Hand-over note after the visit to a firm that builds cells for loading machine tools. It sells about 60 cells a year, each to a different workshop, and wants a two-axis linear gantry robot from us: one horizontal axis, one vertical, standing on the floor.

**The work**
- Carries 50 kg, gripper included, at 2 m/s across and 1 m/s up and down, with 2.5 m/s² on both axes.
- Usable travel across 3.0 m. The gripper's seat must work from 550 to 1,750 mm above the floor.
- Returns to a taught place within 0.1 mm.
- Two shifts a day in coolant mist and fine chips. Nobody is to climb up each week with a grease gun.
- If power fails, the load stays up. If control fails at full speed, nothing may break loose.

**The place**
- 3.0 m clear between the feet for the machines.
- At most 4.9 m long and 750 mm deep, under a 5.3 m ceiling at full lift.
- Floors are up to 10 mm out of level under one foot. They are 200 mm of sound concrete and may be drilled.
- Their lift truck takes 500 kg at beam height.

**Connections**
- Gripper seat to ISO 9409-1-100-6-M8, with 12 control cores, earth and one 6 bar air line.
- 400 V three-phase behind 16 A, 3.5 kW for the drives. The cabinet stands outside the fence; cabinet, fence and gripper are quoted apart.

**Price**
- About USD 28,000 ex works with motors.

Our shop is the usual one for special machines, some 40 people: sawing, laser, press brake, welding, turning, milling up to 1 m, a plate router, a small printer and a paint booth. Suppliers do grinding, heat treatment, castings, gear cutting, moulding and extrusions. The steel merchant stocks inch sections.

---

**What has to move, and how hard it stops**

I start with the moving mass. At its lowest place the vertical member hangs some 2.05 m below its guides, and it needs about 0.65 m in and above them, so it comes to about 2.7 m and, with rails and rack, to about 94 kg. With the 50 kg load that is 144 kg, or 1,410 N of weight. A carriage with both drives adds about 82 kg, so the horizontal axis moves 226 kg.

The worst case is a failed control at full speed. 226 kg at 2 m/s is 452 J; with the rotors it is about 490 J, and 580 J if the motor still pushes. That number governs the stops, and through them the carriage.

**One beam, with everything hung in front**

Two beams with the ram between them would load the guides evenly. But two 203 mm tubes, a 140 mm ram with 52 mm of guides of its own, and 81 mm of rail, block and carriage plate on each side take 760 mm, even with no cable trough. The limit is 750. So I take one beam, with the carriage on its front and the trough behind. The offset is cheap to carry: ram and load hang 177 mm ahead of the rails, 250 N m, which over rails 170 mm apart is about 735 N on each upper block. The size 25 blocks are rated at 26.5 kN.

The beam is a 203.2 mm square tube with a 7.94 mm wall. With 2,220 N at the middle of 3,800 mm it sags F L³ / 48 E I = 0.31 mm, which repeats and is taught out. The columns are the same size with a 6.35 mm wall, each with a brace in front. A flat strap is screwed on the beam's top over each column.

The whole ram moves, with its motor on the carriage. It is a 139.7 mm tube with a 3.175 mm wall. Fully down, some 2,050 mm hangs free, and 50 kg at 2.5 m/s² bends the bare tube 0.3 mm. A 100 mm tube of that wall would bend about 2.8 times as much.

**Rack and pinion on both axes**

A ball screw is precise, but a 40 mm screw with 40 mm lead must turn at 3,000 rpm for 2 m/s, and over 3.5 m it whirls well below 1,000 rpm. A belt on the vertical axis drops the load when it breaks. Helical racks of module 2 do both axes. The pinion has 30 teeth and travels 200 mm a turn.

| | X | Z |
|---|---|---|
| Motor | 1.5 kW, 4.8 N m | 2 kW, 6.4 N m, 13 N m brake |
| Reducer | 5:1 | 10:1 |
| Speed at 3,000 rpm | 2 m/s | 1 m/s |
| Force, rated / peak | 715 / 2,150 N | 1,900 / 5,700 N |
| Needed at 2.5 m/s², with rotors | about 610 N | about 2,020 N |

Z goes slightly above its rating, but only for the 0.4 s of each acceleration. Its peak is 181 N m at the reducer, which allows 200. The pinion overhangs its double-row bearing, which I estimate carries 8.5 kN at that peak against 14 kN static.

A counterbalance would let me shrink the Z motor, but it adds parts to buy, mass for X to stop and one more thing to maintain. The brake holds 13 × 10 / 0.0318 = 4,080 N, 2.9 times the weight.

For the price, both axes share one drive unit: the same shaft, bearing flange, pinion and slotted aluminium plate. The plate slides 5 mm each way, a push screw sets the mesh, and four M10 clamp it.

**Straight seats without a long mill**

Rails need straight seats 4.4 and 2.6 m long, and our mills stop at 1 m. Sending each beam out to a long mill, 60 times a year, doesn't fit the price. I weld 12.7 mm strips to beam and ram, relieve the stress and press them straight to 1.5 mm each way. A 3 mm bed of steel-filled epoxy, moulded against a ground master, takes up the rest. A rib in the bed gives the master rail and the rack their shoulders.

**Stops**

At its peak the X motor needs about 230 mm to brake from 2 m/s, and the limit switches trip only 88 and 99 mm ahead of the stops. So the stops must take full speed. Each end has a hydraulic absorber of 620 J and 40 mm stroke, against 580 J. This settles the carriage plate: in aluminium, 28.6 mm thick, it weighs some 21 kg. Steel of that thickness adds over 40 kg, or 80 J, and overruns the absorber.

On Z, a striker on the ram's top lands on a 350 J absorber; the worst fall with the motor pushing is 300 J. The blow is at least 300 J / 25 mm = 12 kN, and the striker's overhang puts 12 × 88 / 47 = 22 kN on the outer of its two dowels. They sit 12 mm deep. At 8 mm thick they would press the steel with 229 N/mm², about its yield of 235; so they are 12 mm thick, which makes it 153.

A second 350 J absorber, in a block on the ram's back, ends the upward stroke. Rising against its weight, the ram brings 300 − 2 × 35 = 230 J. A rubber buffer is too small for that and would leave the ram to limit switch and brake, which can both fail with the control. The head meets a block on the carriage, and a dowel under each block takes the blow. Pressed in, the absorber lets the ram rise another 25 mm, and the Z chain must then span 1,175 mm. Its half turn takes 236 of its 1,400 mm and leaves 1,164; the pin at its moving end makes up the other 11 by turning 4° more, to about 25 of the 46° that it allows.

**How the rest is made**

Sixty a year pays for no moulds or casting patterns. Frame parts are sawn tube and laser-cut S235, welded and painted. Brackets, trough and cover are cut and folded. Small blocks are sawn from bar. The carriage plate is routed, with milled shoulders for the upper blocks; the lower blocks have room to follow their rail. Shafts and flanges are turned C45. Rails, racks, pinions, reducers, motors and absorbers are bought.

**Leads and grease**

Seven leads enter at a connector on the back of the left column, rise inside it and run along the trough. The X chain has a 100 mm radius, 8.3 times the thickest lead. A second chain takes tool signals, air and earth to the ram. The earth ends at its side; signals and air run down inside to a connector by the gripper. Clamps are split, so a lead changes with its plug on.

Two automatic cartridges grease the machine: one the Z rack, the other the X rack and all eight guide blocks through a distributor.

**Putting it up in a strange hall**

Each base stands on six hollow M30 screws with about 16 mm of adjustment. The anchors pass through them, so the floor is drilled after levelling. The same screws level the beam. Columns go up first, then the bare beam, about 310 kg, then rails, racks, trough and carriage. Until the anchors have set, a push-pull prop, not in the model yet, must hold each column along the beam, clamped to it 1.6 m up and screwed to the floor: the column's own screws are only 336 mm apart. The ram is fed into its blocks from above, which takes about 5.5 m of height. Under a 5.3 m ceiling it must go in from the front, with the blocks already on its rails, and these are then screwed on from behind the carriage plate. An M16 bolt pins it to the carriage until the Z drive is in, and whenever that drive is serviced.

**Check against the brief**

- Payload, speeds and acceleration: met by the forces above.
- Travel across: met, 3,033 mm between limit switches, 3,220 between stops.
- Gripper seat: met, about 457 to 1,977 mm between limit switches.
- Return within 0.1 mm: to be tested. The encoders sit on the motors and don't see play at the X rack, drawn as 0.16 mm; the ram also needs time to stop swinging. So the controller halts X 3 mm to the left of each taught place, waits for the ram, and creeps on at 10 mm/s. Slowing from there at 0.05 m/s² takes 226 × 0.05 = 11 N. I estimate that guides and seals drag with about 30 N, so the pinion never has to hold the carriage back, and the same tooth flanks touch each time.
- Clear between feet: met, 3,384 mm.
- Length: met, 4,390 mm over the beam's ends. Depth: met, 680 mm without the supply plug, which has 143 mm behind its housing before it reaches 750. Height: met in use, 4,790 mm at the upper stop with its absorber pressed in; fitting the ram from the front is to be tested.
- Uneven floor and 500 kg lift: met, with 16 mm of adjustment against 10, and 310 kg for the bare beam.
- Gripper seat, cores, earth and air: met, with six M8 on a 100 mm circle, 12 cores with earth and one 6 bar line. Drive power: met, 1.5 + 2 = 3.5 kW; from 400 V three-phase that draws about 5 A, before losses and harmonics, against 16 A.
- Load stays up: met by the brake.
- Runaway: missed as yet on X, to be tested on Z. The absorbers' energy suffices both ways on Z. On X, 580 of 620 J leaves under a tenth, so the masses and rotors behind it must be confirmed. A stop on X with the ram fully down also loads its guides hard. Guides, ram, columns and anchors must be worked out for the X stop's 50 m/s², and its stroke lengthened if they fall short.
- Greasing: automatic; how long a cartridge lasts is to be tested.
- Two shifts a day: not shown. The life of guides, racks and pinion bearings must be worked out from the buyer's cycle.
- Mist and chips: to be tested. Rails and racks are uncovered, with only wipers and hole caps. That stays open: if chips get past the wipers or into the teeth, beam and ram need bellows.
- Price: not costed; suppliers' quotes and our hours must be added up before release. Stock tube, moulded seats, the shared drive unit and no counterbalance serve it.

Other weak spots: with 3,600 mm between the X stops, which the beam has room for, a runaway could drive the lowered ram into the foot of a column's brace. So stops and cams stand 190 mm an end farther in. With the absorber pressed in, the right brace is 1,811 − 1,686 = 125 mm from the ram's middle, less any stroke added, and below 640 mm no gripper may reach farther to that side. The upper X blocks and the Z blocks have only 0.05 mm between their shoulders, so I measure them before cutting the seats. Striker and tool plate sit on two round dowels each, in holes made apart, and may need reaming at fitting.

The model below doesn't yet have the columns' props, or what the X stop may still ask of guides, ram, columns, anchors and stroke, and its order of assembly feeds the ram in from above. Next:

1. Before its release: add the columns' props, and work out guides, ram, columns and anchors for the X stop, then life and price.
2. Before the first delivery: test the return, the runaway, the wipers, the cartridges and fitting the ram from the front.

design.py (build123d, millimetres) builds the pieces and their assembly, and ends with product, the parts list, where each made piece names the folder of its shop programs. Its other words: bodies: what moves as one, the first standing still; joins: how the copies of a body hold; joints: a tree, each at 0 in the pose drawn; stops: copies that meet at the end of a range; loops: pins that close a linkage; couples: gears, screws, belts and cables; cables: drawn only; order: each copy with the way it comes from, and how far; show: about six seconds of the product at work; stands: false if it is held, hung or bolted down; mounted: what a wall, door or bench holds; carries: the load of its use; yearly: how many are made in a year; spec: the ratings, loads, sizes and flows of such a product; drives: what moves each axis; tools: tool points with their payload; tolerances: datums, sizes and fits that matter, by piece. Part 1 of 4:

FILE: design.py
"""Two-axis gantry robot, 50 kg: a carriage runs along a beam (X) and a ram runs through it (Z), both by rack and pinion."""

import math
from contextlib import contextmanager
from functools import cache

from build123d import *


SIDES = (-1, 1)
ON = (Align.CENTER, Align.CENTER, Align.MIN)
UNDER = (Align.CENTER, Align.CENTER, Align.MAX)


def grid(xs, ys):
    return [(x, y) for x in xs for y in ys]


def both(size):
    return (-size, size)


def row(count, pitch):
    return [(k - (count - 1) / 2) * pitch for k in range(count)]


def ring(count, circle, start=0):
    return [(circle / 2 * math.cos(a), circle / 2 * math.sin(a)) for a in (math.radians(start + 360 * k / count) for k in range(count))]


def shifted(points, dx, dy):
    return [(x + dx, y + dy) for x, y in points]


# Stock and threads
T_COVER, T_BRACKET, T_ARM, T_LIGHT, T_RIB, T_PLATE = 1.52, 3.04, 4.76, 6.35, 9.53, 19.05
BEND_R = {T_COVER: 2, T_BRACKET: 4, T_ARM: 6, T_LIGHT: 8}
CLEAR = {4: 4.5, 5: 5.5, 6: 6.6, 8: 9, 10: 11, 12: 12.5, 16: 17.5}
PITCH = {4: 0.7, 5: 0.8, 6: 1, 8: 1.25, 10: 1.5, 12: 1.75, 16: 2}
SINK = {6: (11, 6.5), 8: (14, 8.5)}  # counterbores: diameter, depth
CONE = 2.24  # a countersunk head's diameter over its thread's
LEAD_IN = 0.5
RIVET_HOLE, RIVET_BODY, RIVET_NECK, RIVET_HEAD, RIVET_L, RIVET_THREAD = 7, 6.9, 5.6, (10, 1), 14.5, 5.5  # blind rivet nut M5, for the ram's thin wall
DOWEL, RACK_DOWEL_L, PULL_THREAD = 6, 36, (4, 6)  # the racks' dowels, and the thread that draws them
PIN, PIN_L = 8, 24  # hardened dowels
STRIKER_PIN, STRIKER_PIN_L = 12, 28  # the striker's, which take the falling ram's blow
PIN_OVER = {DOWEL: 0.012, PIN: 0.015, STRIKER_PIN: 0.018}  # dowels are ground to m6, and their holes reamed H7
PIN_SLOT, SLOT_PLACE = (9, 8.04), 0.012  # length and width, and each flank's tolerance: in the risers and the damper block the second dowel stands in a slot that points at the first

# Columns
SPAN = 3800
TUBE, TUBE_WALL, COLUMN_WALL = 203.2, 7.938, 6.35  # the beam's and the columns' walls
COLUMN_L = 2445
BASE_W, BASE_FRONT, BASE_REAR, BASE_TOP, BASE_R = 410, -470, 190, 55, 10
BASE_SCREWS = grid(both(168), (-430, -140, 150))
DRAIN = 150  # the base plate's opening inside the column
BRACE_W, BRACE_H, BRACE_WALL, BRACE_RISE, BRACE_LEAN = 177.8, 101.6, 4.763, 582, 30
RIB_W, RIB_H, RIB_TIP = 80, 200, 12  # rear rib
GUSSET_W, GUSSET_H, GUSSET_Y = 175, 250, -45
HEAD_W, HEAD_FRONT, HEAD_REAR = 560, -120, 180
HEAD_SCREWS = grid((-240, -153, 153, 240), (-85,)) + grid(both(200), (140,))  # the rear pair
HEAD_WINDOW = (150, 160, 14)  # the cables' way: width, depth, middle
PAD_WINDOW = (250, 200, 40)
HEAD_Z = BASE_TOP + COLUMN_L
INLET_Z, INLET_HOLE, INLET_W = 400, 96, 160  # the cabinet's connector, on a plate on the left column's back
INLET_SCREWS = grid(both(68), both(68))
EARTH_Z = 250  # the earth stud under it
ADJUSTER, ADJUSTER_PITCH, ADJUSTER_L, ADJUSTER_HEX, ADJUSTER_HEAD = 30, 1.5, 44, 34.925, 13
ADJUSTER_RELIEF, ADJUSTER_TIP, ADJUSTER_CROWN = (27.6, 3), 1.2, 34
ADJUSTER_BORE = 20  # passes the anchor's 18 mm drill, and lets the beam's bolts float by 2 each way
LOCK_NUT = (45, 7)
FOOT_D, FOOT_H, FOOT_SEAT, FOOT_SEAT_D, FOOT_EDGE = 80, 23, 21, 31, 4
ANCHOR, ANCHOR_L = 16, 100  # each rod goes on 125 into the concrete, bonded with resin; here it ends at the floor

# Ring terminal M8 on the earth studs
RING_TERMINAL_HOLE = 8.4  # hole in the ring
RING_TERMINAL_B = 15  # ring's outer diameter
RING_TERMINAL_T = 1  # ring thickness
RING_TERMINAL_F = 13.7  # from the stud's axis to the sleeve
RING_TERMINAL_H = 13.5  # sleeve length
RING_TERMINAL_BARREL = 5.6  # barrel's outer diameter; its bore is BARREL - 2 T
RING_TERMINAL_BARRELL = 6.2  # barrel length
RING_TERMINAL_SLEEVE = 6.7  # sleeve diameter before crimping

# Ball rails and their blocks, sizes 25 and 20
X_RAIL = dict(length=4370, width=23, height=22, waist=16.6, hole=7, sink=(11, 9), top=40, gap=5.5, block=(84, 58, 48), taps=(35, 35), screw=6, deep=8, port=30)
Z_RAIL = dict(length=2540, width=20, height=17.5, waist=14.6, hole=6, sink=(9.5, 8.5), top=30, gap=4.6, block=(77.5, 50.5, 44), taps=(36, 32), screw=5, deep=6, port=24)
RAIL_PITCH, RAIL_END, RAIL_CAP_T = 60, 8, 2.5
SEAT_DEEP, SEAT_FIT = 3, 0.05  # milled seats of the blocks, and a block's play between its shoulders

# Seats of rails and racks. Beam and ram are welded with their strips, stress-relieved, and pressed straight to 1.5 each way.
# No mill reaches along them, so a bed of steel-filled epoxy is moulded on the strips against one ground master, and takes up the rest
STRIP_T, BED_T, RIB_T = 12.7, 3, 3  # a rib of the bed gives the master rail and the rack their shoulders
SEAT_H = STRIP_T + BED_T


def rail_holes(rail):
    return row((rail["length"] - 2 * RAIL_END) // RAIL_PITCH + 1, RAIL_PITCH)


def block_taps(rail):
    return grid(both(rail["taps"][0] / 2), both(rail["taps"][1] / 2))


# Helical racks and pinions, module 2: a turn of the pinion is 200 mm
MODULE, PRESSURE, TRAVEL, PINION_TEETH, GREASER_TEETH, BACKLASH = 2, 20, 200, 30, 18, 0.16
TOOTH = TRAVEL / PINION_TEETH
HELIX = math.acos(math.pi * MODULE / TOOTH)
FLANK = math.atan(math.tan(math.radians(PRESSURE)) / math.cos(HELIX))
PINION_R, GREASER_R = (teeth * TOOTH / math.tau for teeth in (PINION_TEETH, GREASER_TEETH))
RACK_L, RACK_W, RACK_BACK, RACK_HOLE, RACK_SINK = 1000, 24, 22, 7, (11, 7)
RACK_PITCH, RACK_HOLE_Y, RACK_DOWEL_END = 125, 14, 32
RACK_SETS = {"X": (RACK_L, RACK_L, RACK_L, RACK_L, 380), "Z": (RACK_L, RACK_L)}


def rack_screws(length):
    return grid(row(length // RACK_PITCH, RACK_PITCH), (RACK_HOLE_Y,))


def rack_dowels(length):
    return grid(both(length / 2 - RACK_DOWEL_END), (RACK_HOLE_Y,))


def rack_lengths(axis):
    """Each length of a set, and its middle, counted from the set's start."""
    return [(length, sum(RACK_SETS[axis][:k]) + length / 2) for k, length in enumerate(RACK_SETS[axis])]


def on_racks(axis, holes):
    return [p for length, x in rack_lengths(axis) for p in shifted(holes(length), x, 0)]


# Beam; heights on it and on the carriage count from its centre
BEAM_L, BEAM_Y, BEAM_Z = 4380, -51, 2650
BEAM_HOLES, BEAM_HOLE_D = row(4, 1100), 35
END_INSET = 3
UPPER_STRIP_W, UPPER_STRIP_Z, LOWER_STRIP_W, LOWER_STRIP_Z = 76.2, 72, 57.15, -82
X_RAIL_Z, X_RACK_X, X_RACK_Z = 85, -BEAM_L / 2, 37
X_STROKE, SPEEDS = 3220, {"X": 2000, "Z": 1000}
STRAP_L, STRAP_W, STRAP_T, STRAP_Y = 550, 57.15, 9.525, 52
STRAP_SCREWS = grid((-219, -113, -73, 73, 113, 219), (0,))
CAM_L, CAM_W, CAM_H, CAM_RAMP = 150, 19.05, 12.7, 30
CAM_SCREWS = grid(both(45), (0,))
X_CAMS = [(-1320, -74), (1805, -50)]  # each in a lane of its own, so that a limit switch meets only its own end's cam

# Shock absorbers, and the stops that hold those of X; x on a stop counts outward from the absorber's head
X_DAMPER = dict(thread=33, body=92, stroke=40, rod=10, head=(25, 18), nut=(42, 7), joules=620)
Z_DAMPER = dict(thread=25, body=88, stroke=25, rod=8, head=(20, 12), nut=(32, 7), joules=350)
DAMPER_PITCH = 1.5
NOTCH_X, NOTCH_Z = 255, 36  # where the heads meet the carriage plate, in the middle of its edge
STOP_X = X_STROKE / 2 + NOTCH_X
STOP_W, STOP_SEAT_FROM, STOP_FROM, STOP_TO, STOP_FACE_X, STOP_H, STOP_AXIS = 60, -75, 23, 133, 71, 70, 43
STOP_SCREW_X, STOP_STEP = 41, 79
STOP_SCREWS, STOP_DOWEL = grid((STOP_SCREW_X, STOP_SCREW_X + STOP_STEP), both(20)), (STOP_SCREW_X, 0)
STOP_TAPS = shifted(STOP_SCREWS[:2], -STOP_STEP, 0) + STOP_SCREWS  # a stop can be set one step further in


def damper_reach(damper):
    """From the body's front to the head's face."""
    return damper["stroke"] + damper["head"][1]


# Trough
TROUGH_L, TROUGH_W, TROUGH_H, TROUGH_Y = 1440, 150, 90, 130
TROUGH_ARMS = (-1550, -TROUGH_L / 2, TROUGH_L / 2, 1550)
TROUGH_SCREW_Y, SEAM_SCREW = 60, 14
TROUGH_SCREWS = grid((*both(TROUGH_L / 2 - SEAM_SCREW), *both(TROUGH_ARMS[-1] - TROUGH_L - SEAM_SCREW), *both(TROUGH_ARMS[-1] - TROUGH_L + SEAM_SCREW)), both(TROUGH_SCREW_Y))
TROUGH_Z = BEAM_Z + TUBE / 2 + T_PLATE
ARM_W, ARM_FROM, ARM_TO = 57.15, -175, 80
STAY_W, STAY_FOOT, STAY_H, STAY_HOLE = 32, 45, 86, 32
ARM_SCREWS = grid((0,), (-155, -TROUGH_W / 2 - STAY_HOLE))
ARM_TAPS = grid(both(SEAM_SCREW), both(TROUGH_SCREW_Y))
FEED_X, FEED_D = TROUGH_L - SPAN / 2, 84  # the cables come up over the left column
TROUGH_EARTH = (FEED_X - 110, 0)

# Carriage; x counts from its middle
CARRIAGE_X, PLATE_T, PLATE_R = -148, 28.575, 7
PLATE_Y = BEAM_Y - TUBE / 2 - SEAT_H - X_RAIL["top"] + SEAT_DEEP
PLATE_X, PLATE_LOW, PLATE_EDGE, PLATE_TOP, PLATE_NECK = 280, -215, (-155, 198), 425, 176
PLATE_OUTLINE = [
    (-240, PLATE_LOW), (240, PLATE_LOW), (PLATE_X, PLATE_EDGE[0]), (PLATE_X, -NOTCH_Z), (NOTCH_X, -NOTCH_Z), (NOTCH_X, NOTCH_Z), (PLATE_X, NOTCH_Z), (PLATE_X, PLATE_EDGE[1]),
    (PLATE_NECK, PLATE_EDGE[1]), (PLATE_NECK, PLATE_TOP), (-70, PLATE_TOP), (-70, 375), (-205, 375), (-205, 272), (-265, 272), (-265, PLATE_EDGE[1]),
    (-PLATE_X, PLATE_EDGE[1]), (-PLATE_X, NOTCH_Z), (-NOTCH_X, NOTCH_Z), (-NOTCH_X, -NOTCH_Z), (-PLATE_X, -NOTCH_Z), (-PLATE_X, PLATE_EDGE[0]),
]
X_BLOCKS = grid(both(200), both(X_RAIL_Z))
X_SEAT_X, X_SEAT_L, X_SEAT_WIDE = 215, 160, 76  # the upper blocks lie between shoulders; the lower have room to follow their rail
X_SEATS = {X_RAIL["block"][2] + SEAT_FIT: grid(both(X_SEAT_X), (X_RAIL_Z,)), X_SEAT_WIDE: grid(both(X_SEAT_X), (-X_RAIL_Z,))}
CABLE_HOLE, CABLE_HOLE_D, PLATE_EARTH = (-130, 262), 42, (-154, 320)
COVER_W, COVER_D, COVER_BEVEL, COVER_LOW, COVER_HIGH, COVER_GAP = 540, 215, (90, 76), -305, 270, 0.5
POST_W, POST_L, POST_H, POST_TAP_H, POST_Z = 19.05, 50, 25.4, 14, (-128, 165)
POST_SCREWS = grid((0,), both(15))
POSTS = grid(both(COVER_W / 2 - T_COVER - POST_W / 2), POST_Z)

# Ram; seen from behind, x runs up it and y to the robot's right
RAM_X, RAM, RAM_WALL, RAM_L, RAM_LOW = 36, 139.7, 3.175, 2688, -973
RAM_TOP = RAM_LOW + RAM_L
Z_UP, Z_DOWN = 400, 1250
Z_STRIP_L, Z_STRIP_W, Z_STRIP_Y, DATUM_STRIP_W, DATUM_STRIP_Y, Z_RAIL_Y, Z_RACK_Y = 2600, 38.1, 63, 69.85, 47.2, 70, 12
STRIKER_L, STRIKER_ARM, STRIKER_Y = 60, 30, (13, 82, 125)  # on the ram's top end; its arm comes down on the shock absorber
STRIKER_SCREWS, STRIKER_DOWELS = grid((-50, -10), (24, 71)), grid((-30,), (24, 71))
Z_STRIP_X, Z_RAIL_X, Z_RACK_X = RAM_TOP - Z_STRIP_L / 2, RAM_TOP - STRIKER_L - Z_RAIL["length"] / 2, -350
RISER_W, RISER_T, RISER_H, RISER_L, RISER_Z, Z_BLOCK_STEP = 50.8, 9.5, 14, 420, 5, 170  # a channel round two blocks
RISER_GROOVE, RISER_SEAT = Z_RAIL["block"][2] + SEAT_FIT, (54, 466)
RISERS = grid((RAM_X - Z_RAIL_Y, RAM_X + Z_RAIL_Y), (RISER_Z,))
RISER_SCREWS, RISER_DOWELS = grid((0,), both(75)), grid((0,), both(Z_BLOCK_STEP))
RISER_HOLES = [(y, x + step) for step in both(Z_BLOCK_STEP) for x, y in block_taps(Z_RAIL)]
LANE_Y = Z_RACK_Y - PINION_R  # pinion and stops share the lane beside the rack
BLOCK_W, BLOCK_L, BLOCK_H, BLOCK_SEAT = 46, 31.75, 34.925, 22  # the carriage's block, which ends the upward stroke
BLOCK_SCREWS, BLOCK_DOWEL = grid((0,), both(14)), (0, 0)
BLOCK_Z = PLATE_LOW + 18
RAM_DAMPER_Y, RAM_DAMPER_TIP, RAM_DAMPER_H, RAM_DAMPER_BLOCK = -16, 64, 27, (50, 50.8, 44.45)  # on the ram's back, between its strips; the head meets the carriage's block
RAM_DAMPER_SCREWS = grid(both(16), both(18.5))
RAM_STOP = BLOCK_Z - BLOCK_L / 2 - Z_UP - RAM_DAMPER_TIP
DAMPER_AT, DAMPER_H, DAMPER_BLOCK = (148, 371), 30, (53.975, 50, 50.8)  # on the carriage, beside the ram
DAMPER_SCREWS, DAMPER_DOWELS = grid(both(19.5), both(16)), grid(both(19.5), (0,))
DAMPER_SLOT_DEEP = PIN_L / 2 + 1  # the slot lies across the blow, so that both dowels bear it
LOCK_BOLT, LOCK_AT, LOCK_PARK, LOCK_PITCH = 16, (83, 250), (200, -175), 400  # the bolt that locks the ram, and its place when not in use
LOCK_HOLES = grid([LOCK_AT[1] + k * LOCK_PITCH for k in range(-1, 4)], (LOCK_AT[0] - RAM_X,))
Z_CAMS, Z_SWITCH_H = (-710, 1505), 82
RAM_OFF = RISER_T - SEAT_DEEP + Z_RAIL["top"] + SEAT_H  # from the carriage plate to the ram's back
RAM_Y = PLATE_Y - PLATE_T - RAM_OFF - RAM / 2
Z_CAM_Y = RAM / 2 + RAM_OFF - Z_SWITCH_H
TOOL_T, TOOL_RECESS, TOOL_RECESS_DEEP, TOOL_CIRCLE, TOOL_PIN = 18, 63, 6, 100, 8  # ISO 9409-1-100-6-M8
TOOL_SCREWS, TOOL_DOWEL = ring(6, TOOL_CIRCLE, 30), (TOOL_CIRCLE / 2, 0)
RAM_FOOT_STOCK, RAM_FOOT_T, RAM_FOOT_BORE = 12.7, 12.25, 70  # welded to the tube, and then ground square to the rails' seats
RAM_FOOT_SCREWS, RAM_FOOT_DOWELS = grid(both(52), both(52)), [(25, 58), (-25, -58)]  # hold the tool plate

# Connectors; x runs along an insert
OUTLET = (8, 58)  # tool connector on the ram's front
CONNECTOR_L, CONNECTOR_W, CONNECTOR_T, INSERT, INSERT_RIM = 110, 70, 4, (76, 32, 10), (80, 36, 2)
CONNECTOR_SCREWS, PEGS, PEG = grid(both(46), both(26)), grid(both(22), (8,)), (5, 4)
CONTACTS_X, CONTACTS_HOLE, CRIMP_DEEP, AIR_X, AIR_HOLE, AIR_BORE = 8, 40, 3, -28, 16, 6  # the ram's wall is open behind the contacts and the air port
HOUSING_FLANGE, HOUSING, SUPPLY_INSERT, SUPPLY_LIFT = (140, 43, 5), (120, 43, 29), (104, 34, 24), 2  # size 24B
HOUSING_SCREWS = grid(both(65), both(16))
LEVER_PIVOT, LEVER_GRIP, LEVER_T = (36, 16), (78, 40), 2
MODULE_PITCH, MODULE_ROOM = 14, (12, 28, 12)
ENCODER_PINS = (1.6, grid(row(2, 5), row(4, 6)))
SUPPLY_PINS = {  # one module a lead: pin diameter, places
    "X power": (2.5, grid((0,), row(4, 6.5))), "Z power": (2.5, grid(row(2, 5.5), row(3, 8))), "earth": (6, [(0, 0)]),
    "X encoder": ENCODER_PINS, "air": None, "signals": (1, grid(row(3, 3.2), row(9, 2.8))), "Z encoder": ENCODER_PINS,
}
MODULES = dict(zip(SUPPLY_PINS, row(len(SUPPLY_PINS), MODULE_PITCH)))

# Drive unit, the same on both axes: z from the carriage plate toward the reducer, y toward the rack
X_DRIVE_AT, Z_DRIVE_AT = (195, X_RACK_Z - PINION_R), (RAM_X + LANE_Y, 335)
DRIVE_OPENING, MESH_WAY = 98, 5
DRIVE_W, DRIVE_L, DRIVE_T, DRIVE_CORNER = 124, 150, 16, 8
DRIVE_SCREWS = grid(both(50), both(60))
REDUCER, REDUCER_H, REDUCER_PILOT, PILOT_DEEP, REDUCER_REACH = 90, 104, 80, 5, 120
REDUCER_SCREWS = ring(4, 100, 45)
HUB_SCREW, HUB_SEAT, HUB_SLIT = (14, 105), 5, 1.5  # the screw across the input's clamp hub
FLANGE_D, FLANGE_L, SPIGOT_D, SPIGOT_L, FLANGE_BORE = 86, 32, 54, 4, 45
FLANGE_SCREWS = ring(4, 70)
BEARING_BORE, BEARING_D, BEARING_W, BEARING_Z = 25, 52, 20.6, -25  # 3205
FLOAT = 0.3  # the reducer's bearings locate the shaft, so the outer ring has this room on each side
BORE_CLIP, SHAFT_CLIP = (55, 2.15, 2), (23.9, 1.3, 1.2)  # DIN 472 and DIN 471: groove diameter and width, ring thickness
PINION_Z, PINION_W, PINION_L, PINION_HUB, PINION_BORE = -64, 25, 35, 50, 32
COLLAR_D, COLLAR_W, ABUTMENT_D, STUB_D, STUB_FROM, STUB_TO, SHAFT_SHORT = 37, 3, 31, 22, 12, 122, 0.5
SLIDE_FIT, TIGHT_FIT, SHRINK_FIT = 0.02, 0.012, 0.03  # the pinion is shrunk on, H7/r6, and so has no play; its key is the reserve
PINION_KEY, REDUCER_KEY = (10, 8, 28, 5, 3.3), (6, 6, 70, 3.5, 2.8)  # DIN 6885: width, height, length, depth in shaft, in hub
REDUCER_KEY_Z = 55
SHAFT_THREAD, SHAFT_TAP, SHAFT_DRILL = 8, 24, 28
WASHER_D, WASHER_T, WASHER_EDGE = 37, 6.5, 1
PUSH_W, PUSH_L, PUSH_H, PUSH_Y, PUSH_SCREW_H, PUSH_SCREW_L = 60, 19.05, 15.875, -95, 8, 35
PUSH_SCREWS = grid(both(20), (0,))
MOTOR, MOTOR_PILOT, MOTOR_FLANGE, MOTOR_SHAFT, MOTOR_SHAFT_L = 100, 95, 10, 19, 45
MOTOR_SCREWS = ring(4, 115, 45)
X_STATOR, Z_STATOR, BRAKE_L, ENCODER_L, SOCKET_BACK, SOCKET_R, PLUG_L, PLUG_GRIP = 135, 150, 35, 40, 25, 60, 52, 12
POWER_PLUG, ENCODER_PLUG = 23, 17  # threads of different size, so that the leads can't be swapped

# Greasing sets
X_GREASER_AT, Z_GREASER_AT = (-165, X_RACK_Z - GREASER_R), (RAM_X + Z_RACK_Y - GREASER_R, 215)
GREASER_OPENING, GREASER_W, AXLE_D, AXLE_THREAD, AXLE_STUD = 54, 23, 12, 10, 17
GREASE_WAY_Z = 13.5
HOLDER_L, HOLDER_W = 96, 30
HOLDER_SCREWS = grid(both(36), (0,))
CARTRIDGES, CARTRIDGE_D, CARTRIDGE_L, NIPPLE_L = grid((-200,), (200, -160)), 75, 130, 25
SHELF, SHELF_HOLE, CARTRIDGE_THREAD, CARTRIDGE_STUD = (50, 80, 60), 54, 12, 18
SHELF_SCREWS = grid((36,), both(18))
ELBOW_H, ELBOW_REACH, ELBOW_STUD, ELBOW_TAP = 13, 21, 6, 8
HOSE, PIPE, PIPE_BEND, PIPE_HOLE, PIPE_GRIP = 6, 4, 14, 12, 10  # hoses from the cartridges; copper pipes to the guide blocks
PIPE_OFF = X_RAIL["top"] - X_RAIL["port"] - SEAT_DEEP  # the pipes lie this far behind the carriage plate
PIPE_Y = [step + Z_RAIL["block"][0] / 2 + ELBOW_H for step in both(Z_BLOCK_STEP)]  # where they pass through it to the Z blocks, along a riser
DISTRIBUTOR_AT, DISTRIBUTOR, PORT_L = (-106.5, -172), (100, 30, 20), 6
DISTRIBUTOR_SCREWS, PIPE_PORTS = grid(both(22), (0,)), row(8, 11)
HOSE_PORTS = (PIPE_PORTS[0], PIPE_PORTS[2])  # the inlet, and the outlet to the X rack

# Switches
SWITCH_D, SWITCH_L, SWITCH_GAP = 12, 50, 2
X_ANGLE_AT, X_ANGLE = (212, 138), (58, 120, 136)  # foot, leg, length
X_ANGLE_SCREWS = grid((42,), both(27))
LEFT_LANE, RIGHT_LANE = (BEAM_Y + y - PLATE_Y for _, y in X_CAMS)
X_SWITCHES = list(zip(row(3, 50), (LEFT_LANE, RIGHT_LANE, LEFT_LANE)))  # home, right limit, left limit
Z_ANGLE_AT, Z_ANGLE = (-70, -48), (35, 98, 616)
Z_ANGLE_SCREWS, Z_SWITCHES = grid((24,), (-215, -40, 135)), grid((-292, 261, 291), (Z_SWITCH_H,))  # lower limit, upper limit, home

# Energy chains; each runs along its own x from the fixed pin, and turns toward its z
LINK, LINK_H, LINK_W, CHEEK, LINK_PIN, LINK_PLAY = 56, 40, 92, 3.5, 12, 0.2
LINK_BAR, DIVIDER_Y, END_L, END_SEAT, END_FLOOR = 37, -3.5, 62, 21, 4
END_SCREW_X = 46
END_SCREWS = grid((END_SCREW_X,), both(26))
COMB = (3, 7, 9.5)  # slots for the cable ties: width, depth, pitch
X_LINKS, X_RADIUS, X_CHAIN_FROM, TOW_PIN = 40, 100, -180, -110
Z_LINKS, Z_RADIUS, Z_CHAIN_FROM, Z_CHAIN_TO, Z_CHAIN_X = 25, 75, 450, 1200, -150
CHAIN_Z = TROUGH_Z + T_COVER + END_SEAT
CLAMP_W, CLAMP_L, CLAMP_H = 108, 20, 12  # each half
CLAMP_SCREWS = grid((0,), both(47))
CLAMP_X = X_CHAIN_FROM - 130
TROUGH_CLAMP_SCREWS, TROUGH_END_SCREWS = shifted(CLAMP_SCREWS, CLAMP_X, 0), [(X_CHAIN_FROM - x, y) for x, y in END_SCREWS]
LEADS = {  # diameter, place across the X chain; its radius is 8.3 times the thickest
    "X power": (11, -31.5), "Z power": (12, -18.5), "earth": (4.5, -8.5), "X encoder": (8, 3), "air": (8, 12.5), "signals": (9, 22.5), "Z encoder": (8, 32.5),
}
Z_LANES = {"tool": -22, "air": -10, "earth": 6}
FOOT_PLATE = (346, 575)
FOOT_SCREWS = grid(both(30), (361,))
FOOT_TAPS = [(y, Z_CHAIN_FROM - x) for x, y in END_SCREWS]
HANGER_Z, HANGER_H, HANGER_X, HANGER_D, HANGER_TAB, HANGER_TAB_Y = 1115, 315, (-167, -63), 62, 66, 16
HANGER_Y = PLATE_Y - 2 * Z_RADIUS - 2 * END_SEAT - T_LIGHT
HANGER_SCREWS, HANGER_EARTH = grid((28, 50), (-32, -54)), (-70, 50)
HANGER_TAPS = [(Z_CHAIN_X - RAM_X + RAM / 2 + RIVET_HEAD[1] + y, Z_CHAIN_TO - HANGER_Z - x) for x, y in END_SCREWS]
RAM_PORT, RAM_PORT_D = (HANGER_Y + T_LIGHT + END_SEAT - RAM_Y, 1138), 30

# Tow arm: a shelf on two feet that carries the X chain's end and the leads; x from the carriage plate backward, y along the beam, z down
STOOL_L, STOOL_H = 19.05, 50.8
TOW_Z = CHAIN_Z + 2 * X_RADIUS - END_SEAT - STOOL_H - BEAM_Z
TOW_ROOTS, TOW_FLANGE, TOW_BRIDGE, TOW_REACH, TOW_SHELF, TOW_R = (-262, -155, 125, 172), 70, (170, 242), 385, (-335, -135), 8
TOW_OUTLINE = [
    (0, TOW_ROOTS[1]), (0, TOW_ROOTS[0]), (35, TOW_ROOTS[0]), (60, TOW_SHELF[0]), (270, TOW_SHELF[0]), (TOW_REACH, -220), (TOW_REACH, TOW_SHELF[1]), (TOW_BRIDGE[1], TOW_SHELF[1]),
    (TOW_BRIDGE[1], TOW_ROOTS[3]), (0, TOW_ROOTS[3]), (0, TOW_ROOTS[2]), (TOW_BRIDGE[0], TOW_ROOTS[2]), (TOW_BRIDGE[0], TOW_SHELF[1]), (115, TOW_SHELF[1]), (70, TOW_ROOTS[1]),
]
TOW_SCREWS = grid((-245, -175, 150), (34, 57))
RETURN_Y = -20  # the leads turn about, and come back along this line
TOW_CLAMPS, TOW_EARTH = grid((RETURN_Y - PLATE_Y,), (-150, 145)), (-6.5 - PLATE_Y, -50)
BOX_L, BOX_D, BOX_H, BOX_WALL, BOSS_H, LID_T, BOX_AT = 160, 120, 90, 4, 8, 8, (-240, -85)
BOX_TAP, TERMINAL_TAP = 15, 9.5
BOX_SCREWS, LID_SCREWS = grid(both(45), (20,)), grid(both(BOX_L / 2 - 6), (-6, 6 - BOX_H))
SMALL_GLANDS, LARGE_GLANDS, GLAND_L = grid((-12, 14), (-22, -45, -68)), grid((42,), (-30, -60)), 22
TERMINALS, TERMINAL_SCREWS = (100, 54, 24), grid(both(58), (-BOX_H / 2,))
TOW_BOX_HOLES = [(BOX_AT[1] + y - PLATE_Y, BOX_AT[0] + x) for x, y in BOX_SCREWS]
TOW_CLAMP_TAPS = [(a + y, b + x) for a, b in TOW_CLAMPS for x, y in CLAMP_SCREWS]
TOW_END_TAPS = [(TROUGH_Y + y - PLATE_Y, TOW_PIN - x) for x, y in END_SCREWS]


def from_behind(points, at):
    """Points of a piece on the carriage plate's back, whose x points up, as they lie on the plate."""
    return [(at[0] + y, at[1] + x) for x, y in points]


def repeated(points, places):
    return [p for place in places for p in shifted(points, *place)]


def on_drives(points):
    return shifted(points, *X_DRIVE_AT) + from_behind(points, Z_DRIVE_AT)


# Holes of the carriage plate, the beam and the strips
PLATE_BORES = {DRIVE_OPENING: [X_DRIVE_AT, Z_DRIVE_AT], GREASER_OPENING: [X_GREASER_AT, Z_GREASER_AT], CABLE_HOLE_D: [CABLE_HOLE]}
PLATE_X_SCREWS, PLATE_Z_SCREWS, PLATE_PIPES = repeated(block_taps(X_RAIL), X_BLOCKS), repeated(RISER_HOLES, RISERS), repeated(grid((0,), PIPE_Y), RISERS)
PLATE_DOWELS = repeated(RISER_DOWELS, RISERS) + shifted(DAMPER_DOWELS, *DAMPER_AT) + from_behind([BLOCK_DOWEL], (Z_DRIVE_AT[0], BLOCK_Z))
PLATE_TAPS = {
    LOCK_BOLT: [LOCK_AT, LOCK_PARK],
    10: on_drives(DRIVE_SCREWS),
    8: from_behind(BLOCK_SCREWS, (Z_DRIVE_AT[0], BLOCK_Z)) + shifted(DAMPER_SCREWS, *DAMPER_AT) + [(x, TOW_Z - z) for x, z in TOW_SCREWS] + [PLATE_EARTH],
    6: on_drives(shifted(PUSH_SCREWS, 0, PUSH_Y)) + repeated(RISER_SCREWS, RISERS) + shifted(HOLDER_SCREWS, *X_GREASER_AT) + from_behind(HOLDER_SCREWS, Z_GREASER_AT)
    + repeated([(y, -x) for x, y in SHELF_SCREWS], CARTRIDGES) + from_behind(X_ANGLE_SCREWS, X_ANGLE_AT)
    + shifted([(-x, -y) for x, y in Z_ANGLE_SCREWS], *Z_ANGLE_AT) + shifted(FOOT_SCREWS, Z_CHAIN_X, 0),
    5: repeated(POST_SCREWS, POSTS) + shifted(DISTRIBUTOR_SCREWS, *DISTRIBUTOR_AT),
}
BEAM_FRONT_TAPS, BEAM_DOWELS = ([(side * (STOP_X + x), z) for side in SIDES for x, z in points] for points in (STOP_TAPS, [STOP_DOWEL]))
BEAM_TOP_TAPS = {8: repeated(STRAP_SCREWS, grid(both(SPAN / 2), (STRAP_Y,))) + repeated(ARM_SCREWS, grid(TROUGH_ARMS, (TROUGH_Y - BEAM_Y,))), 5: repeated(CAM_SCREWS, X_CAMS)}
X_RACK_AT, Z_RACK_AT, RAM_TOP_AT = (X_RACK_X, X_RACK_Z - UPPER_STRIP_Z), (Z_RACK_X - Z_STRIP_X, Z_RACK_Y - DATUM_STRIP_Y), (Z_STRIP_L / 2, -DATUM_STRIP_Y)
UPPER_RIB = (X_RACK_AT[1] + RACK_BACK, X_RAIL_Z - X_RAIL["width"] / 2 - UPPER_STRIP_Z)
UPPER_TAPS = {6: grid(rail_holes(X_RAIL), (X_RAIL_Z - UPPER_STRIP_Z,)) + shifted(on_racks("X", rack_screws), *X_RACK_AT)}
UPPER_PINS = {DOWEL: shifted(on_racks("X", rack_dowels), *X_RACK_AT)}
LOWER_TAPS = {6: grid(rail_holes(X_RAIL), (-X_RAIL_Z - LOWER_STRIP_Z,))}
RAIL_STRIP_TAPS = {5: shifted(grid(rail_holes(Z_RAIL), (-Z_RAIL_Y,)), Z_RAIL_X - Z_STRIP_X, Z_STRIP_Y)}
DATUM_RIB = (Z_RACK_AT[1] + RACK_BACK, Z_RAIL_Y - Z_RAIL["width"] / 2 - DATUM_STRIP_Y)
DATUM_TAPS = {5: shifted(grid(rail_holes(Z_RAIL), (Z_RAIL_Y,)), Z_RAIL_X - Z_STRIP_X, -DATUM_STRIP_Y), 6: shifted(on_racks("Z", rack_screws), *Z_RACK_AT)}
DATUM_PINS, DATUM_HOLES = {DOWEL: shifted(on_racks("Z", rack_dowels), *Z_RACK_AT)}, {CLEAR[LOCK_BOLT]: shifted(LOCK_HOLES, -Z_STRIP_X, -DATUM_STRIP_Y)}
STRIKER_TAPS, STRIKER_PINS = {8: shifted(STRIKER_SCREWS, *RAM_TOP_AT)}, {STRIKER_PIN: shifted(STRIKER_DOWELS, *RAM_TOP_AT)}
RAM_SIDE_NUTS = [(Z_CAM_Y, z + x - RAM_LOW) for z in Z_CAMS for x, _ in CAM_SCREWS] + shifted(HANGER_SCREWS, HANGER_Y - RAM_Y, HANGER_Z - RAM_LOW)
RAM_FRONT_NUTS = from_behind(CONNECTOR_SCREWS, OUTLET)
RAM_FRONT_HOLES = {RIVET_HOLE: RAM_FRONT_NUTS, CONTACTS_HOLE: from_behind([(CONTACTS_X, 0)], OUTLET), AIR_HOLE: from_behind([(AIR_X, 0)], OUTLET)}
INLET_TAPS = shifted(INLET_SCREWS, 0, INLET_Z)
RAM_BED = (-Z_STRIP_L / 2, Z_STRIP_L / 2 - STRIKER_L)  # the striker lies on bare steel
BEDS = {
    "Upper bed": (both(BEAM_L / 2), UPPER_STRIP_W, UPPER_TAPS, UPPER_RIB, UPPER_PINS),
    "Lower bed": (both(BEAM_L / 2), LOWER_STRIP_W, LOWER_TAPS),
    "Datum bed": (RAM_BED, DATUM_STRIP_W, DATUM_TAPS, DATUM_RIB, DATUM_PINS, DATUM_HOLES),
    "Rail bed": (RAM_BED, Z_STRIP_W, RAIL_STRIP_TAPS),
}


# ---------------------------------------------------------------- features
def cut(points, d, depth, plane=Plane.XY):
    """Round holes from a plane, along its normal."""
    with Locations(plane), Locations(*points):
        Cylinder(d / 2, depth, align=ON, mode=Mode.SUBTRACT)


def sink(points, z, d, depth):
    cut(points, d, depth, Plane.XY.offset(z - depth))


def tube_section(w, h, wall):
    with BuildSketch() as section:
        RectangleRounded(w, h, 2 * wall)
        RectangleRounded(w - 2 * wall, h - 2 * wall, wall, mode=Mode.SUBTRACT)
    return section.sketch


def folded_section(corners, t):
    """A sheet's section, left of the line through its outer corners."""
    with BuildSketch() as section:
        with BuildLine():
            FilletPolyline(corners, radius=BEND_R[t] + t)
            offset(amount=t, side=Side.LEFT)
        make_face()
    return section.sketch


def angle_section(t, foot, leg):
    return Plane.XZ * folded_section([(0, leg), (0, 0), (foot, 0)], t)


def flat(outline, t, radius=2):
    with BuildPart() as plate:
        with BuildSketch() as shape:
            Polygon(*outline, align=None)
            fillet(shape.vertices(), radius)
        extrude(amount=t, dir=(0, 0, 1))
    return plate.part


def oblong(x0, x1, y0, y1):
    return [(x0, y0), (x1, y0), (x1, y1), (x0, y1)]


def gusset_outline(w, h):
    return [(0, 0), (w, 0), (w, RIB_TIP), (RIB_TIP, h), (0, h)]


def turned(profile):
    with BuildPart() as body:
        with BuildSketch(Plane.XZ):
            Polygon(*profile, align=None)
        revolve(axis=Axis.Z)
    return body.part


def hexagon(flats, z, height):
    with BuildPart() as prism:
        with BuildSketch(Plane.XY.offset(z)):
            RegularPolygon(flats / 2, 6, major_radius=False)
        extrude(amount=height)
    return prism.part


# ---------------------------------------------------------------- columns
def make_base_plate():
    with BuildPart() as plate:
        add(flat(oblong(*both(BASE_W / 2), BASE_FRONT, BASE_REAR), T_PLATE, BASE_R))
        with BuildSketch():
            RectangleRounded(DRAIN, DRAIN, 2 * BASE_R)
        extrude(amount=T_PLATE, mode=Mode.SUBTRACT)
        cut(BASE_SCREWS, ADJUSTER, T_PLATE)
    return plate.part


def make_column():
    with BuildPart() as column:
        extrude(tube_section(TUBE, TUBE, COLUMN_WALL), amount=COLUMN_L)
    return column.part


def make_cable_column():
    with BuildPart() as column:
        add(make_column())
        back = Plane.XZ.offset(-TUBE / 2)
        cut([(0, INLET_Z)], INLET_HOLE, COLUMN_WALL, back)
        cut(INLET_TAPS, 5, COLUMN_WALL, back)
        cut([(0, EARTH_Z)], 8, COLUMN_WALL, back)
    return column.part


def make_inlet_plate():
    with BuildPart() as plate:
        add(flat(oblong(*both(INLET_W / 2), *both(INLET_W / 2)), T_LIGHT, BASE_R))
        with BuildSketch():
            RectangleRounded(SUPPLY_INSERT[0] + 2, SUPPLY_INSERT[1] + 2, 2)
        extrude(amount=T_LIGHT, mode=Mode.SUBTRACT)
        cut(INLET_SCREWS, CLEAR[5], T_LIGHT)
        cut(HOUSING_SCREWS, 4, T_LIGHT)
    return plate.part


BRACE_TAN = math.tan(math.radians(BRACE_LEAN))
BRACE_L = BRACE_RISE / math.cos(math.radians(BRACE_LEAN)) - BRACE_H / 2 * (BRACE_TAN + 1 / BRACE_TAN)  # along its axis


def make_brace():
    with BuildPart() as brace:
        extrude(tube_section(BRACE_W, BRACE_H, BRACE_WALL), amount=BRACE_RISE + BRACE_H, both=True)
        split(bisect_by=Plane.XY.rotated((BRACE_LEAN, 0, 0)), keep=Keep.TOP)
        split(bisect_by=Plane(Pos(0, 0, BRACE_L) * Rot(BRACE_LEAN - 90, 0, 0)), keep=Keep.BOTTOM)
    return brace.part


def make_rear_rib():
    return flat(gusset_outline(RIB_W, RIB_H), T_RIB)


def make_head_gusset():
    return flat(gusset_outline(GUSSET_W, GUSSET_H), T_RIB)


def head_plate(window, thread):
    with BuildPart() as plate:
        add(flat(oblong(*both(HEAD_W / 2), HEAD_FRONT, HEAD_REAR), T_PLATE, BASE_R))
        with BuildSketch(), Locations((0, window[2])):
            RectangleRounded(*window[:2], BASE_R)
        extrude(amount=T_PLATE, mode=Mode.SUBTRACT)
        cut(HEAD_SCREWS, thread, T_PLATE)
    return plate.part


def make_head_plate():
    return head_plate(HEAD_WINDOW, ADJUSTER)


def make_adjuster():
    """Hollow levelling screw: its tip, at z = 0, bears on a pad, and the fixing screw passes through it."""
    r, (relief_d, relief_w) = ADJUSTER / 2, ADJUSTER_RELIEF
    neck, top = ADJUSTER_L - relief_w, ADJUSTER_L + ADJUSTER_HEAD
    with BuildPart() as adjuster:
        add(turned([
            (0, 0), (r - ADJUSTER_TIP, 0), (r, ADJUSTER_TIP), (r, neck), (relief_d / 2, neck), (relief_d / 2, ADJUSTER_L),
            (ADJUSTER_CROWN / 2 + 4, ADJUSTER_L), (ADJUSTER_CROWN / 2 + 4, top - 2), (ADJUSTER_CROWN / 2, top), (0, top),
        ]))
        add(hexagon(ADJUSTER_HEX, 0, top), mode=Mode.INTERSECT)
        cut([(0, 0)], ADJUSTER_BORE, top)
    return adjuster.part


def make_levelling_pad():
    r = FOOT_D / 2
    with BuildPart() as pad:
        add(turned([(0, 0), (r, 0), (r, FOOT_H - FOOT_EDGE), (r - FOOT_EDGE, FOOT_H), (0, FOOT_H)]))
        sink([(0, 0)], FOOT_H, FOOT_SEAT_D, FOOT_H - FOOT_SEAT)
        cut([(0, 0)], ADJUSTER_BORE, FOOT_H)
    return pad.part


# ---------------------------------------------------------------- beam
def make_beam():
    with BuildPart() as beam:
        extrude(Plane.YZ * tube_section(TUBE, TUBE, TUBE_WALL), amount=BEAM_L / 2, both=True)
        front, top = Plane.XZ.offset(TUBE / 2 - TUBE_WALL), Plane.XY.offset(TUBE / 2 - TUBE_WALL)
        cut(grid(BEAM_HOLES, (0,)), BEAM_HOLE_D, TUBE_WALL, front)
        cut(BEAM_FRONT_TAPS, 10, TUBE_WALL, front)
        cut(BEAM_DOWELS, PIN, TUBE_WALL, front)
        for d, points in BEAM_TOP_TAPS.items():
            cut(points, d, TUBE_WALL, top)
    return beam.part


def make_beam_end():
    with BuildPart() as plate:
        with BuildSketch():
            RectangleRounded(TUBE - 2 * END_INSET, TUBE - 2 * END_INSET, 2 * TUBE_WALL - END_INSET)
        extrude(amount=T_ARM)
    return plate.part


def make_beam_pad():
    return head_plate(PAD_WINDOW, ANCHOR)


def strip(length, width, t, *holes):
    with BuildPart() as bar:
        Box(length, width, t, align=ON)
        for kind in holes:
            for d, points in kind.items():
                cut(points, d, t)
    return bar.part


def make_upper_strip():
    return strip(BEAM_L, UPPER_STRIP_W, STRIP_T, UPPER_TAPS, UPPER_PINS)


def make_lower_strip():
    return strip(BEAM_L, LOWER_STRIP_W, STRIP_T, LOWER_TAPS)


def make_top_strap():
    return strip(STRAP_L, STRAP_W, STRAP_T, {CLEAR[8]: STRAP_SCREWS})


def make_cam():
    run = CAM_H * math.tan(math.radians(CAM_RAMP)) / 2
    with BuildPart() as cam:
        with BuildSketch(Plane.XZ):
            Polygon((-CAM_L / 2 - run, 0), (CAM_L / 2 + run, 0), (CAM_L / 2 - run, CAM_H), (run - CAM_L / 2, CAM_H), align=None)
        extrude(amount=CAM_W / 2, both=True)
        with Locations((0, 0, CAM_H)), Locations(*CAM_SCREWS):
            CounterSinkHole(CLEAR[5] / 2, CONE * 5 / 2, counter_sink_angle=90)
    return cam.part


def make_stop_seat():
    with BuildPart() as seat:
        add(flat(oblong(STOP_SEAT_FROM, STOP_TO, *both(STOP_W / 2)), T_ARM, 5))
        cut(STOP_TAPS, 10, T_ARM)
        cut([STOP_DOWEL], PIN, T_ARM)
    return seat.part


def make_stop_base():
    with BuildPart() as base:
        add(flat(oblong(STOP_FROM, STOP_TO, *both(STOP_W / 2)), T_PLATE, 5))
        cut(STOP_SCREWS, CLEAR[10], T_PLATE)
        cut([STOP_DOWEL], PIN, T_PLATE)
    return base.part


def make_stop_face():
    with BuildPart() as face:
        add(flat(oblong(0, STOP_H, *both(STOP_W / 2)), T_PLATE))
        cut([(STOP_AXIS, 0)], X_DAMPER["thread"], T_PLATE)
    return face.part


def make_trough():
    with BuildPart() as trough:
        section = folded_section([(-TROUGH_W / 2, TROUGH_H), (-TROUGH_W / 2, 0), (TROUGH_W / 2, 0), (TROUGH_W / 2, TROUGH_H)], T_COVER)
        extrude(Plane.YZ * section, amount=TROUGH_L / 2, both=True)
        cut(TROUGH_SCREWS + TROUGH_CLAMP_SCREWS + TROUGH_END_SCREWS, CLEAR[6], T_COVER)
    return trough.part


def make_feed_trough():
    with BuildPart() as trough:
        add(make_trough())
        cut([(FEED_X, 0)], FEED_D, T_COVER)
        cut([TROUGH_EARTH], CLEAR[8], T_COVER)
    return trough.part


def make_trough_arm():
    with BuildPart() as arm:
        with Locations((0, (ARM_FROM + ARM_TO) / 2)):
            Box(ARM_W, ARM_TO - ARM_FROM, T_PLATE, align=ON)
        cut(ARM_SCREWS, CLEAR[8], T_PLATE)
        cut(ARM_TAPS, 6, T_PLATE)
    return arm.part


def make_trough_stay():
    with BuildPart() as stay:
        extrude(angle_section(T_BRACKET, STAY_FOOT, STAY_H), amount=STAY_W / 2, both=True)
        cut([(STAY_HOLE, 0)], CLEAR[8], T_BRACKET)
    return stay.part

# ---------------------------------------------------------------- carriage
def make_carriage_plate():
    with BuildPart() as plate:
        add(flat(PLATE_OUTLINE, PLATE_T, PLATE_R))
        with BuildSketch():
            for width, places in X_SEATS.items():
                with Locations(*places):
                    RectangleRounded(X_SEAT_L, width, PLATE_R)
        extrude(amount=SEAT_DEEP, mode=Mode.SUBTRACT)
        with BuildSketch(Plane.XY.offset(PLATE_T)), Locations(*RISERS):
            RectangleRounded(*RISER_SEAT, PLATE_R)
        extrude(amount=-SEAT_DEEP, mode=Mode.SUBTRACT)
        for d, points in (*PLATE_BORES.items(), *PLATE_TAPS.items()):
            cut(points, d, PLATE_T)
        cut(PLATE_X_SCREWS, CLEAR[6], PLATE_T)
        sink(PLATE_X_SCREWS, PLATE_T, *SINK[6])
        cut(PLATE_Z_SCREWS, CLEAR[5], PLATE_T)
        cut(PLATE_PIPES, PIPE_HOLE, PLATE_T)
        cut(PLATE_DOWELS, PIN, PLATE_T)
    return plate.part


def make_riser():
    with BuildPart() as riser:
        add(strip(RISER_W, RISER_L, RISER_H, {CLEAR[5]: RISER_HOLES, CLEAR[6]: RISER_SCREWS, PIN: RISER_DOWELS[:1], PIPE_HOLE: [(0, PIPE_Y[0])]}))
        with BuildSketch(), Locations(RISER_DOWELS[1]):
            SlotOverall(*PIN_SLOT, rotation=90)
        extrude(amount=RISER_H, mode=Mode.SUBTRACT)
        with Locations((0, 0, RISER_T)):
            Box(RISER_GROOVE, RISER_L, RISER_H, align=ON, mode=Mode.SUBTRACT)
    return riser.part


def make_damper_block():
    with BuildPart() as block:
        add(strip(*DAMPER_BLOCK, {CLEAR[8]: DAMPER_SCREWS, PIN: DAMPER_DOWELS[:1]}))
        with BuildSketch(), Locations(DAMPER_DOWELS[1]):
            SlotOverall(*PIN_SLOT)
        extrude(amount=DAMPER_SLOT_DEEP, mode=Mode.SUBTRACT)
        cut([(0, DAMPER_H)], Z_DAMPER["thread"], DAMPER_BLOCK[1], Plane.XZ.offset(-DAMPER_BLOCK[1] / 2))
    return block.part


def make_stop_block():
    with BuildPart() as block:
        Box(BLOCK_L, BLOCK_W, BLOCK_H, align=ON)
        cut(BLOCK_SCREWS, CLEAR[8], BLOCK_H)
        sink(BLOCK_SCREWS, BLOCK_H, SINK[8][0], BLOCK_H - BLOCK_SEAT)
        cut([BLOCK_DOWEL], PIN, DAMPER_SLOT_DEEP)
    return block.part


def make_drive_plate():
    with BuildPart() as plate:
        add(flat(oblong(*both(DRIVE_W / 2), *both(DRIVE_L / 2)), DRIVE_T, DRIVE_CORNER))
        cut([(0, 0)], SPIGOT_D, DRIVE_T)
        sink([(0, 0)], DRIVE_T, REDUCER_PILOT, PILOT_DEEP + LEAD_IN)
        with BuildSketch(), Locations(*DRIVE_SCREWS):
            SlotCenterToCenter(2 * MESH_WAY, CLEAR[10], rotation=90)
        extrude(amount=DRIVE_T, mode=Mode.SUBTRACT)
        cut(REDUCER_SCREWS, CLEAR[6], DRIVE_T)
        cut(REDUCER_SCREWS, *SINK[6])
        cut(FLANGE_SCREWS, 6, DRIVE_T)
        for z, d in ((0, SPIGOT_D), (DRIVE_T, REDUCER_PILOT)):
            mouth = plate.edges().filter_by(GeomType.CIRCLE).filter_by_position(Axis.Z, z - 0.01, z + 0.01).filter_by(lambda e: abs(e.radius - d / 2) < 0.01)
            chamfer(mouth, LEAD_IN)
    return plate.part


def make_push_block():
    with BuildPart() as block:
        Box(PUSH_W, PUSH_L, PUSH_H, align=ON)
        cut(PUSH_SCREWS, CLEAR[6], PUSH_H)
        sink(PUSH_SCREWS, PUSH_H, *SINK[6])
        cut([(0, PUSH_SCREW_H)], 8, PUSH_L, Plane.XZ.offset(-PUSH_L / 2))
    return block.part


def make_bearing_flange():
    r, spigot, seat, c = FLANGE_D / 2, (SPIGOT_D - SLIDE_FIT) / 2, BEARING_D / 2, LEAD_IN
    clip, shoulder = BEARING_Z - FLOAT, BEARING_Z + BEARING_W + FLOAT
    groove = clip - BORE_CLIP[1]
    with BuildPart() as flange:
        add(turned([
            (seat + c, -FLANGE_L), (r - c, -FLANGE_L), (r, c - FLANGE_L), (r, 0), (spigot, 0), (spigot, SPIGOT_L - c), (spigot - c, SPIGOT_L), (FLANGE_BORE / 2, SPIGOT_L), (FLANGE_BORE / 2, shoulder),
            (seat, shoulder), (seat, clip), (BORE_CLIP[0] / 2, clip), (BORE_CLIP[0] / 2, groove), (seat, groove), (seat, c - FLANGE_L),
        ]))
        bottom = Plane.XY.offset(-FLANGE_L)
        cut(FLANGE_SCREWS, CLEAR[6], FLANGE_L, bottom)
        cut(FLANGE_SCREWS, *SINK[6], bottom)
    return flange.part


SHAFT_FROM, COLLAR_Z = PINION_Z + SHAFT_SHORT, PINION_Z + PINION_L
CLIP_Z = BEARING_Z + BEARING_W
SEAT_D, JOURNAL_D, FREE_D, HUB_D = PINION_BORE + SHRINK_FIT, BEARING_BORE + TIGHT_FIT, BEARING_BORE - 0.2, STUB_D - SLIDE_FIT
SHAFT_KEYS = ((PINION_KEY, SHAFT_FROM + PINION_KEY[2] / 2, PINION_BORE), (REDUCER_KEY, REDUCER_KEY_Z, STUB_D))
KEYWAY_L = (PINION_KEY[2] + PINION_KEY[0], REDUCER_KEY[2])  # the pinion's key has square ends, and its way runs out at the shaft's end


def key_seat(key, z, d):
    return Plane((0, d / 2 - key[3], z), x_dir=(0, 0, 1), z_dir=(0, 1, 0))


def make_drive_shaft():
    seat, journal, free, stub, c = SEAT_D / 2, JOURNAL_D / 2, FREE_D / 2, HUB_D / 2, LEAD_IN
    groove = CLIP_Z + SHAFT_CLIP[1]
    with BuildPart() as shaft:
        add(turned([
            (0, SHAFT_FROM), (seat - c, SHAFT_FROM), (seat, SHAFT_FROM + c), (seat, COLLAR_Z), (COLLAR_D / 2, COLLAR_Z), (COLLAR_D / 2, COLLAR_Z + COLLAR_W),
            (ABUTMENT_D / 2, COLLAR_Z + COLLAR_W), (ABUTMENT_D / 2, BEARING_Z), (journal, BEARING_Z), (journal, CLIP_Z),
            (SHAFT_CLIP[0] / 2, CLIP_Z), (SHAFT_CLIP[0] / 2, groove), (free, groove), (free, STUB_FROM), (stub, STUB_FROM), (stub, STUB_TO - c), (stub - c, STUB_TO), (0, STUB_TO),
        ]))
        for (key, z, d), length in zip(SHAFT_KEYS, KEYWAY_L):
            with BuildSketch(key_seat(key, z, d)):
                SlotOverall(length, key[0])
            extrude(amount=key[1], mode=Mode.SUBTRACT)
        for d, depth in ((SHAFT_THREAD, SHAFT_TAP), (SHAFT_THREAD - 1.2, SHAFT_DRILL)):
            cut([(0, 0)], d, depth, Plane.XY.offset(SHAFT_FROM))
            sink([(0, 0)], STUB_TO, d, depth)
    return shaft.part


def make_end_washer():
    r, cone = WASHER_D / 2, CONE * 8 / 2
    return turned([(CLEAR[8] / 2, 0), (r, 0), (r, WASHER_T - WASHER_EDGE), (r - WASHER_EDGE, WASHER_T), (cone, WASHER_T), (CLEAR[8] / 2, WASHER_T - cone + CLEAR[8] / 2)])


def make_greaser_holder():
    with BuildPart() as holder:
        add(flat(oblong(*both(HOLDER_L / 2), *both(HOLDER_W / 2)), T_LIGHT, 4))
        cut([(0, 0)], CLEAR[AXLE_THREAD], T_LIGHT)
        with BuildSketch(), Locations(*HOLDER_SCREWS):
            SlotCenterToCenter(2 * MESH_WAY, CLEAR[6], rotation=90)
        extrude(amount=T_LIGHT, mode=Mode.SUBTRACT)
    return holder.part


def angle_bracket(t, size, foot_holes, leg_holes, leg_d):
    foot, leg, length = size
    with BuildPart() as bracket:
        extrude(angle_section(t, foot, leg), amount=length / 2, both=True)
        cut(foot_holes, CLEAR[6], t)
        cut(leg_holes, leg_d, t, Plane.YZ)
    return bracket.part


def make_cartridge_bracket():
    return angle_bracket(T_ARM, SHELF, SHELF_SCREWS, [(0, SHELF_HOLE)], CLEAR[CARTRIDGE_THREAD])


def make_x_switch_bracket():
    return angle_bracket(T_BRACKET, X_ANGLE, X_ANGLE_SCREWS, X_SWITCHES, CLEAR[12])


def make_z_switch_bracket():
    return angle_bracket(T_BRACKET, Z_ANGLE, Z_ANGLE_SCREWS, Z_SWITCHES, CLEAR[12])


def make_tow_arm():
    with BuildPart() as arm:
        extrude(angle_section(T_LIGHT, TOW_REACH, TOW_FLANGE), amount=-TOW_SHELF[0], both=True)
        with BuildSketch() as plan:
            Polygon(*TOW_OUTLINE, align=None)
            fillet(plan.vertices().filter_by(lambda v: v.X > 0), TOW_R)
        extrude(amount=TOW_FLANGE, dir=(0, 0, 1), mode=Mode.INTERSECT)
        cut(TOW_SCREWS, CLEAR[8], T_LIGHT, Plane.YZ)
        cut(TOW_BOX_HOLES, CLEAR[6], T_LIGHT)
        cut(TOW_CLAMP_TAPS + TOW_END_TAPS, 6, T_LIGHT)
        cut([TOW_EARTH], 8, T_LIGHT)
    return arm.part


def make_chain_stool():
    return strip(STOOL_L, LINK_W, STOOL_H, {CLEAR[6]: shifted(END_SCREWS, -END_SCREW_X, 0)})


def make_chain_foot():
    with BuildPart() as foot:
        add(flat(oblong(*both(LINK_W / 2 + 4), *FOOT_PLATE), T_LIGHT, 5))
        cut(FOOT_SCREWS, CLEAR[6], T_LIGHT)
        cut(FOOT_TAPS, 6, T_LIGHT)
    return foot.part


def make_cover_post():
    with BuildPart() as post:
        Box(POST_W, POST_L, POST_H, align=ON)
        cut(POST_SCREWS, CLEAR[5], POST_H)
        cut([(0, POST_TAP_H)], 5, POST_W, Plane.YZ.offset(-POST_W / 2))
    return post.part


COVER_CORNERS = [(-COVER_W / 2, COVER_D - COVER_GAP), (-COVER_W / 2, COVER_BEVEL[1]), (COVER_BEVEL[0] - COVER_W / 2, 0), (COVER_W / 2 - COVER_BEVEL[0], 0), (COVER_W / 2, COVER_BEVEL[1]), (COVER_W / 2, COVER_D - COVER_GAP)]


def make_cover():
    """Its front lies on y = 0; open above and below."""
    with BuildPart() as cover:
        extrude(Plane.XY.offset(COVER_LOW) * folded_section(COVER_CORNERS, T_COVER), amount=COVER_HIGH - COVER_LOW, dir=(0, 0, 1))
        cut(grid((COVER_D - POST_TAP_H,), POST_Z), CLEAR[5], COVER_W, Plane.YZ.offset(-COVER_W / 2))
    return cover.part


# ---------------------------------------------------------------- ram
def make_ram():
    with BuildPart() as ram:
        extrude(tube_section(RAM, RAM, RAM_WALL), amount=RAM_L)
        left, front = Plane.YZ.offset(-RAM / 2), Plane.XZ.offset(RAM / 2 - RAM_WALL)
        cut(RAM_SIDE_NUTS, RIVET_HOLE, RAM_WALL, left)
        cut([(RAM_PORT[0], RAM_PORT[1] - RAM_LOW)], RAM_PORT_D, RAM_WALL, left)
        for d, points in RAM_FRONT_HOLES.items():
            cut(points, d, RAM_WALL, front)
    return ram.part


def make_rail_strip():
    return strip(Z_STRIP_L, Z_STRIP_W, STRIP_T, RAIL_STRIP_TAPS)


def make_datum_strip():
    return strip(Z_STRIP_L, DATUM_STRIP_W, STRIP_T, DATUM_TAPS, DATUM_PINS, DATUM_HOLES, STRIKER_TAPS, STRIKER_PINS)
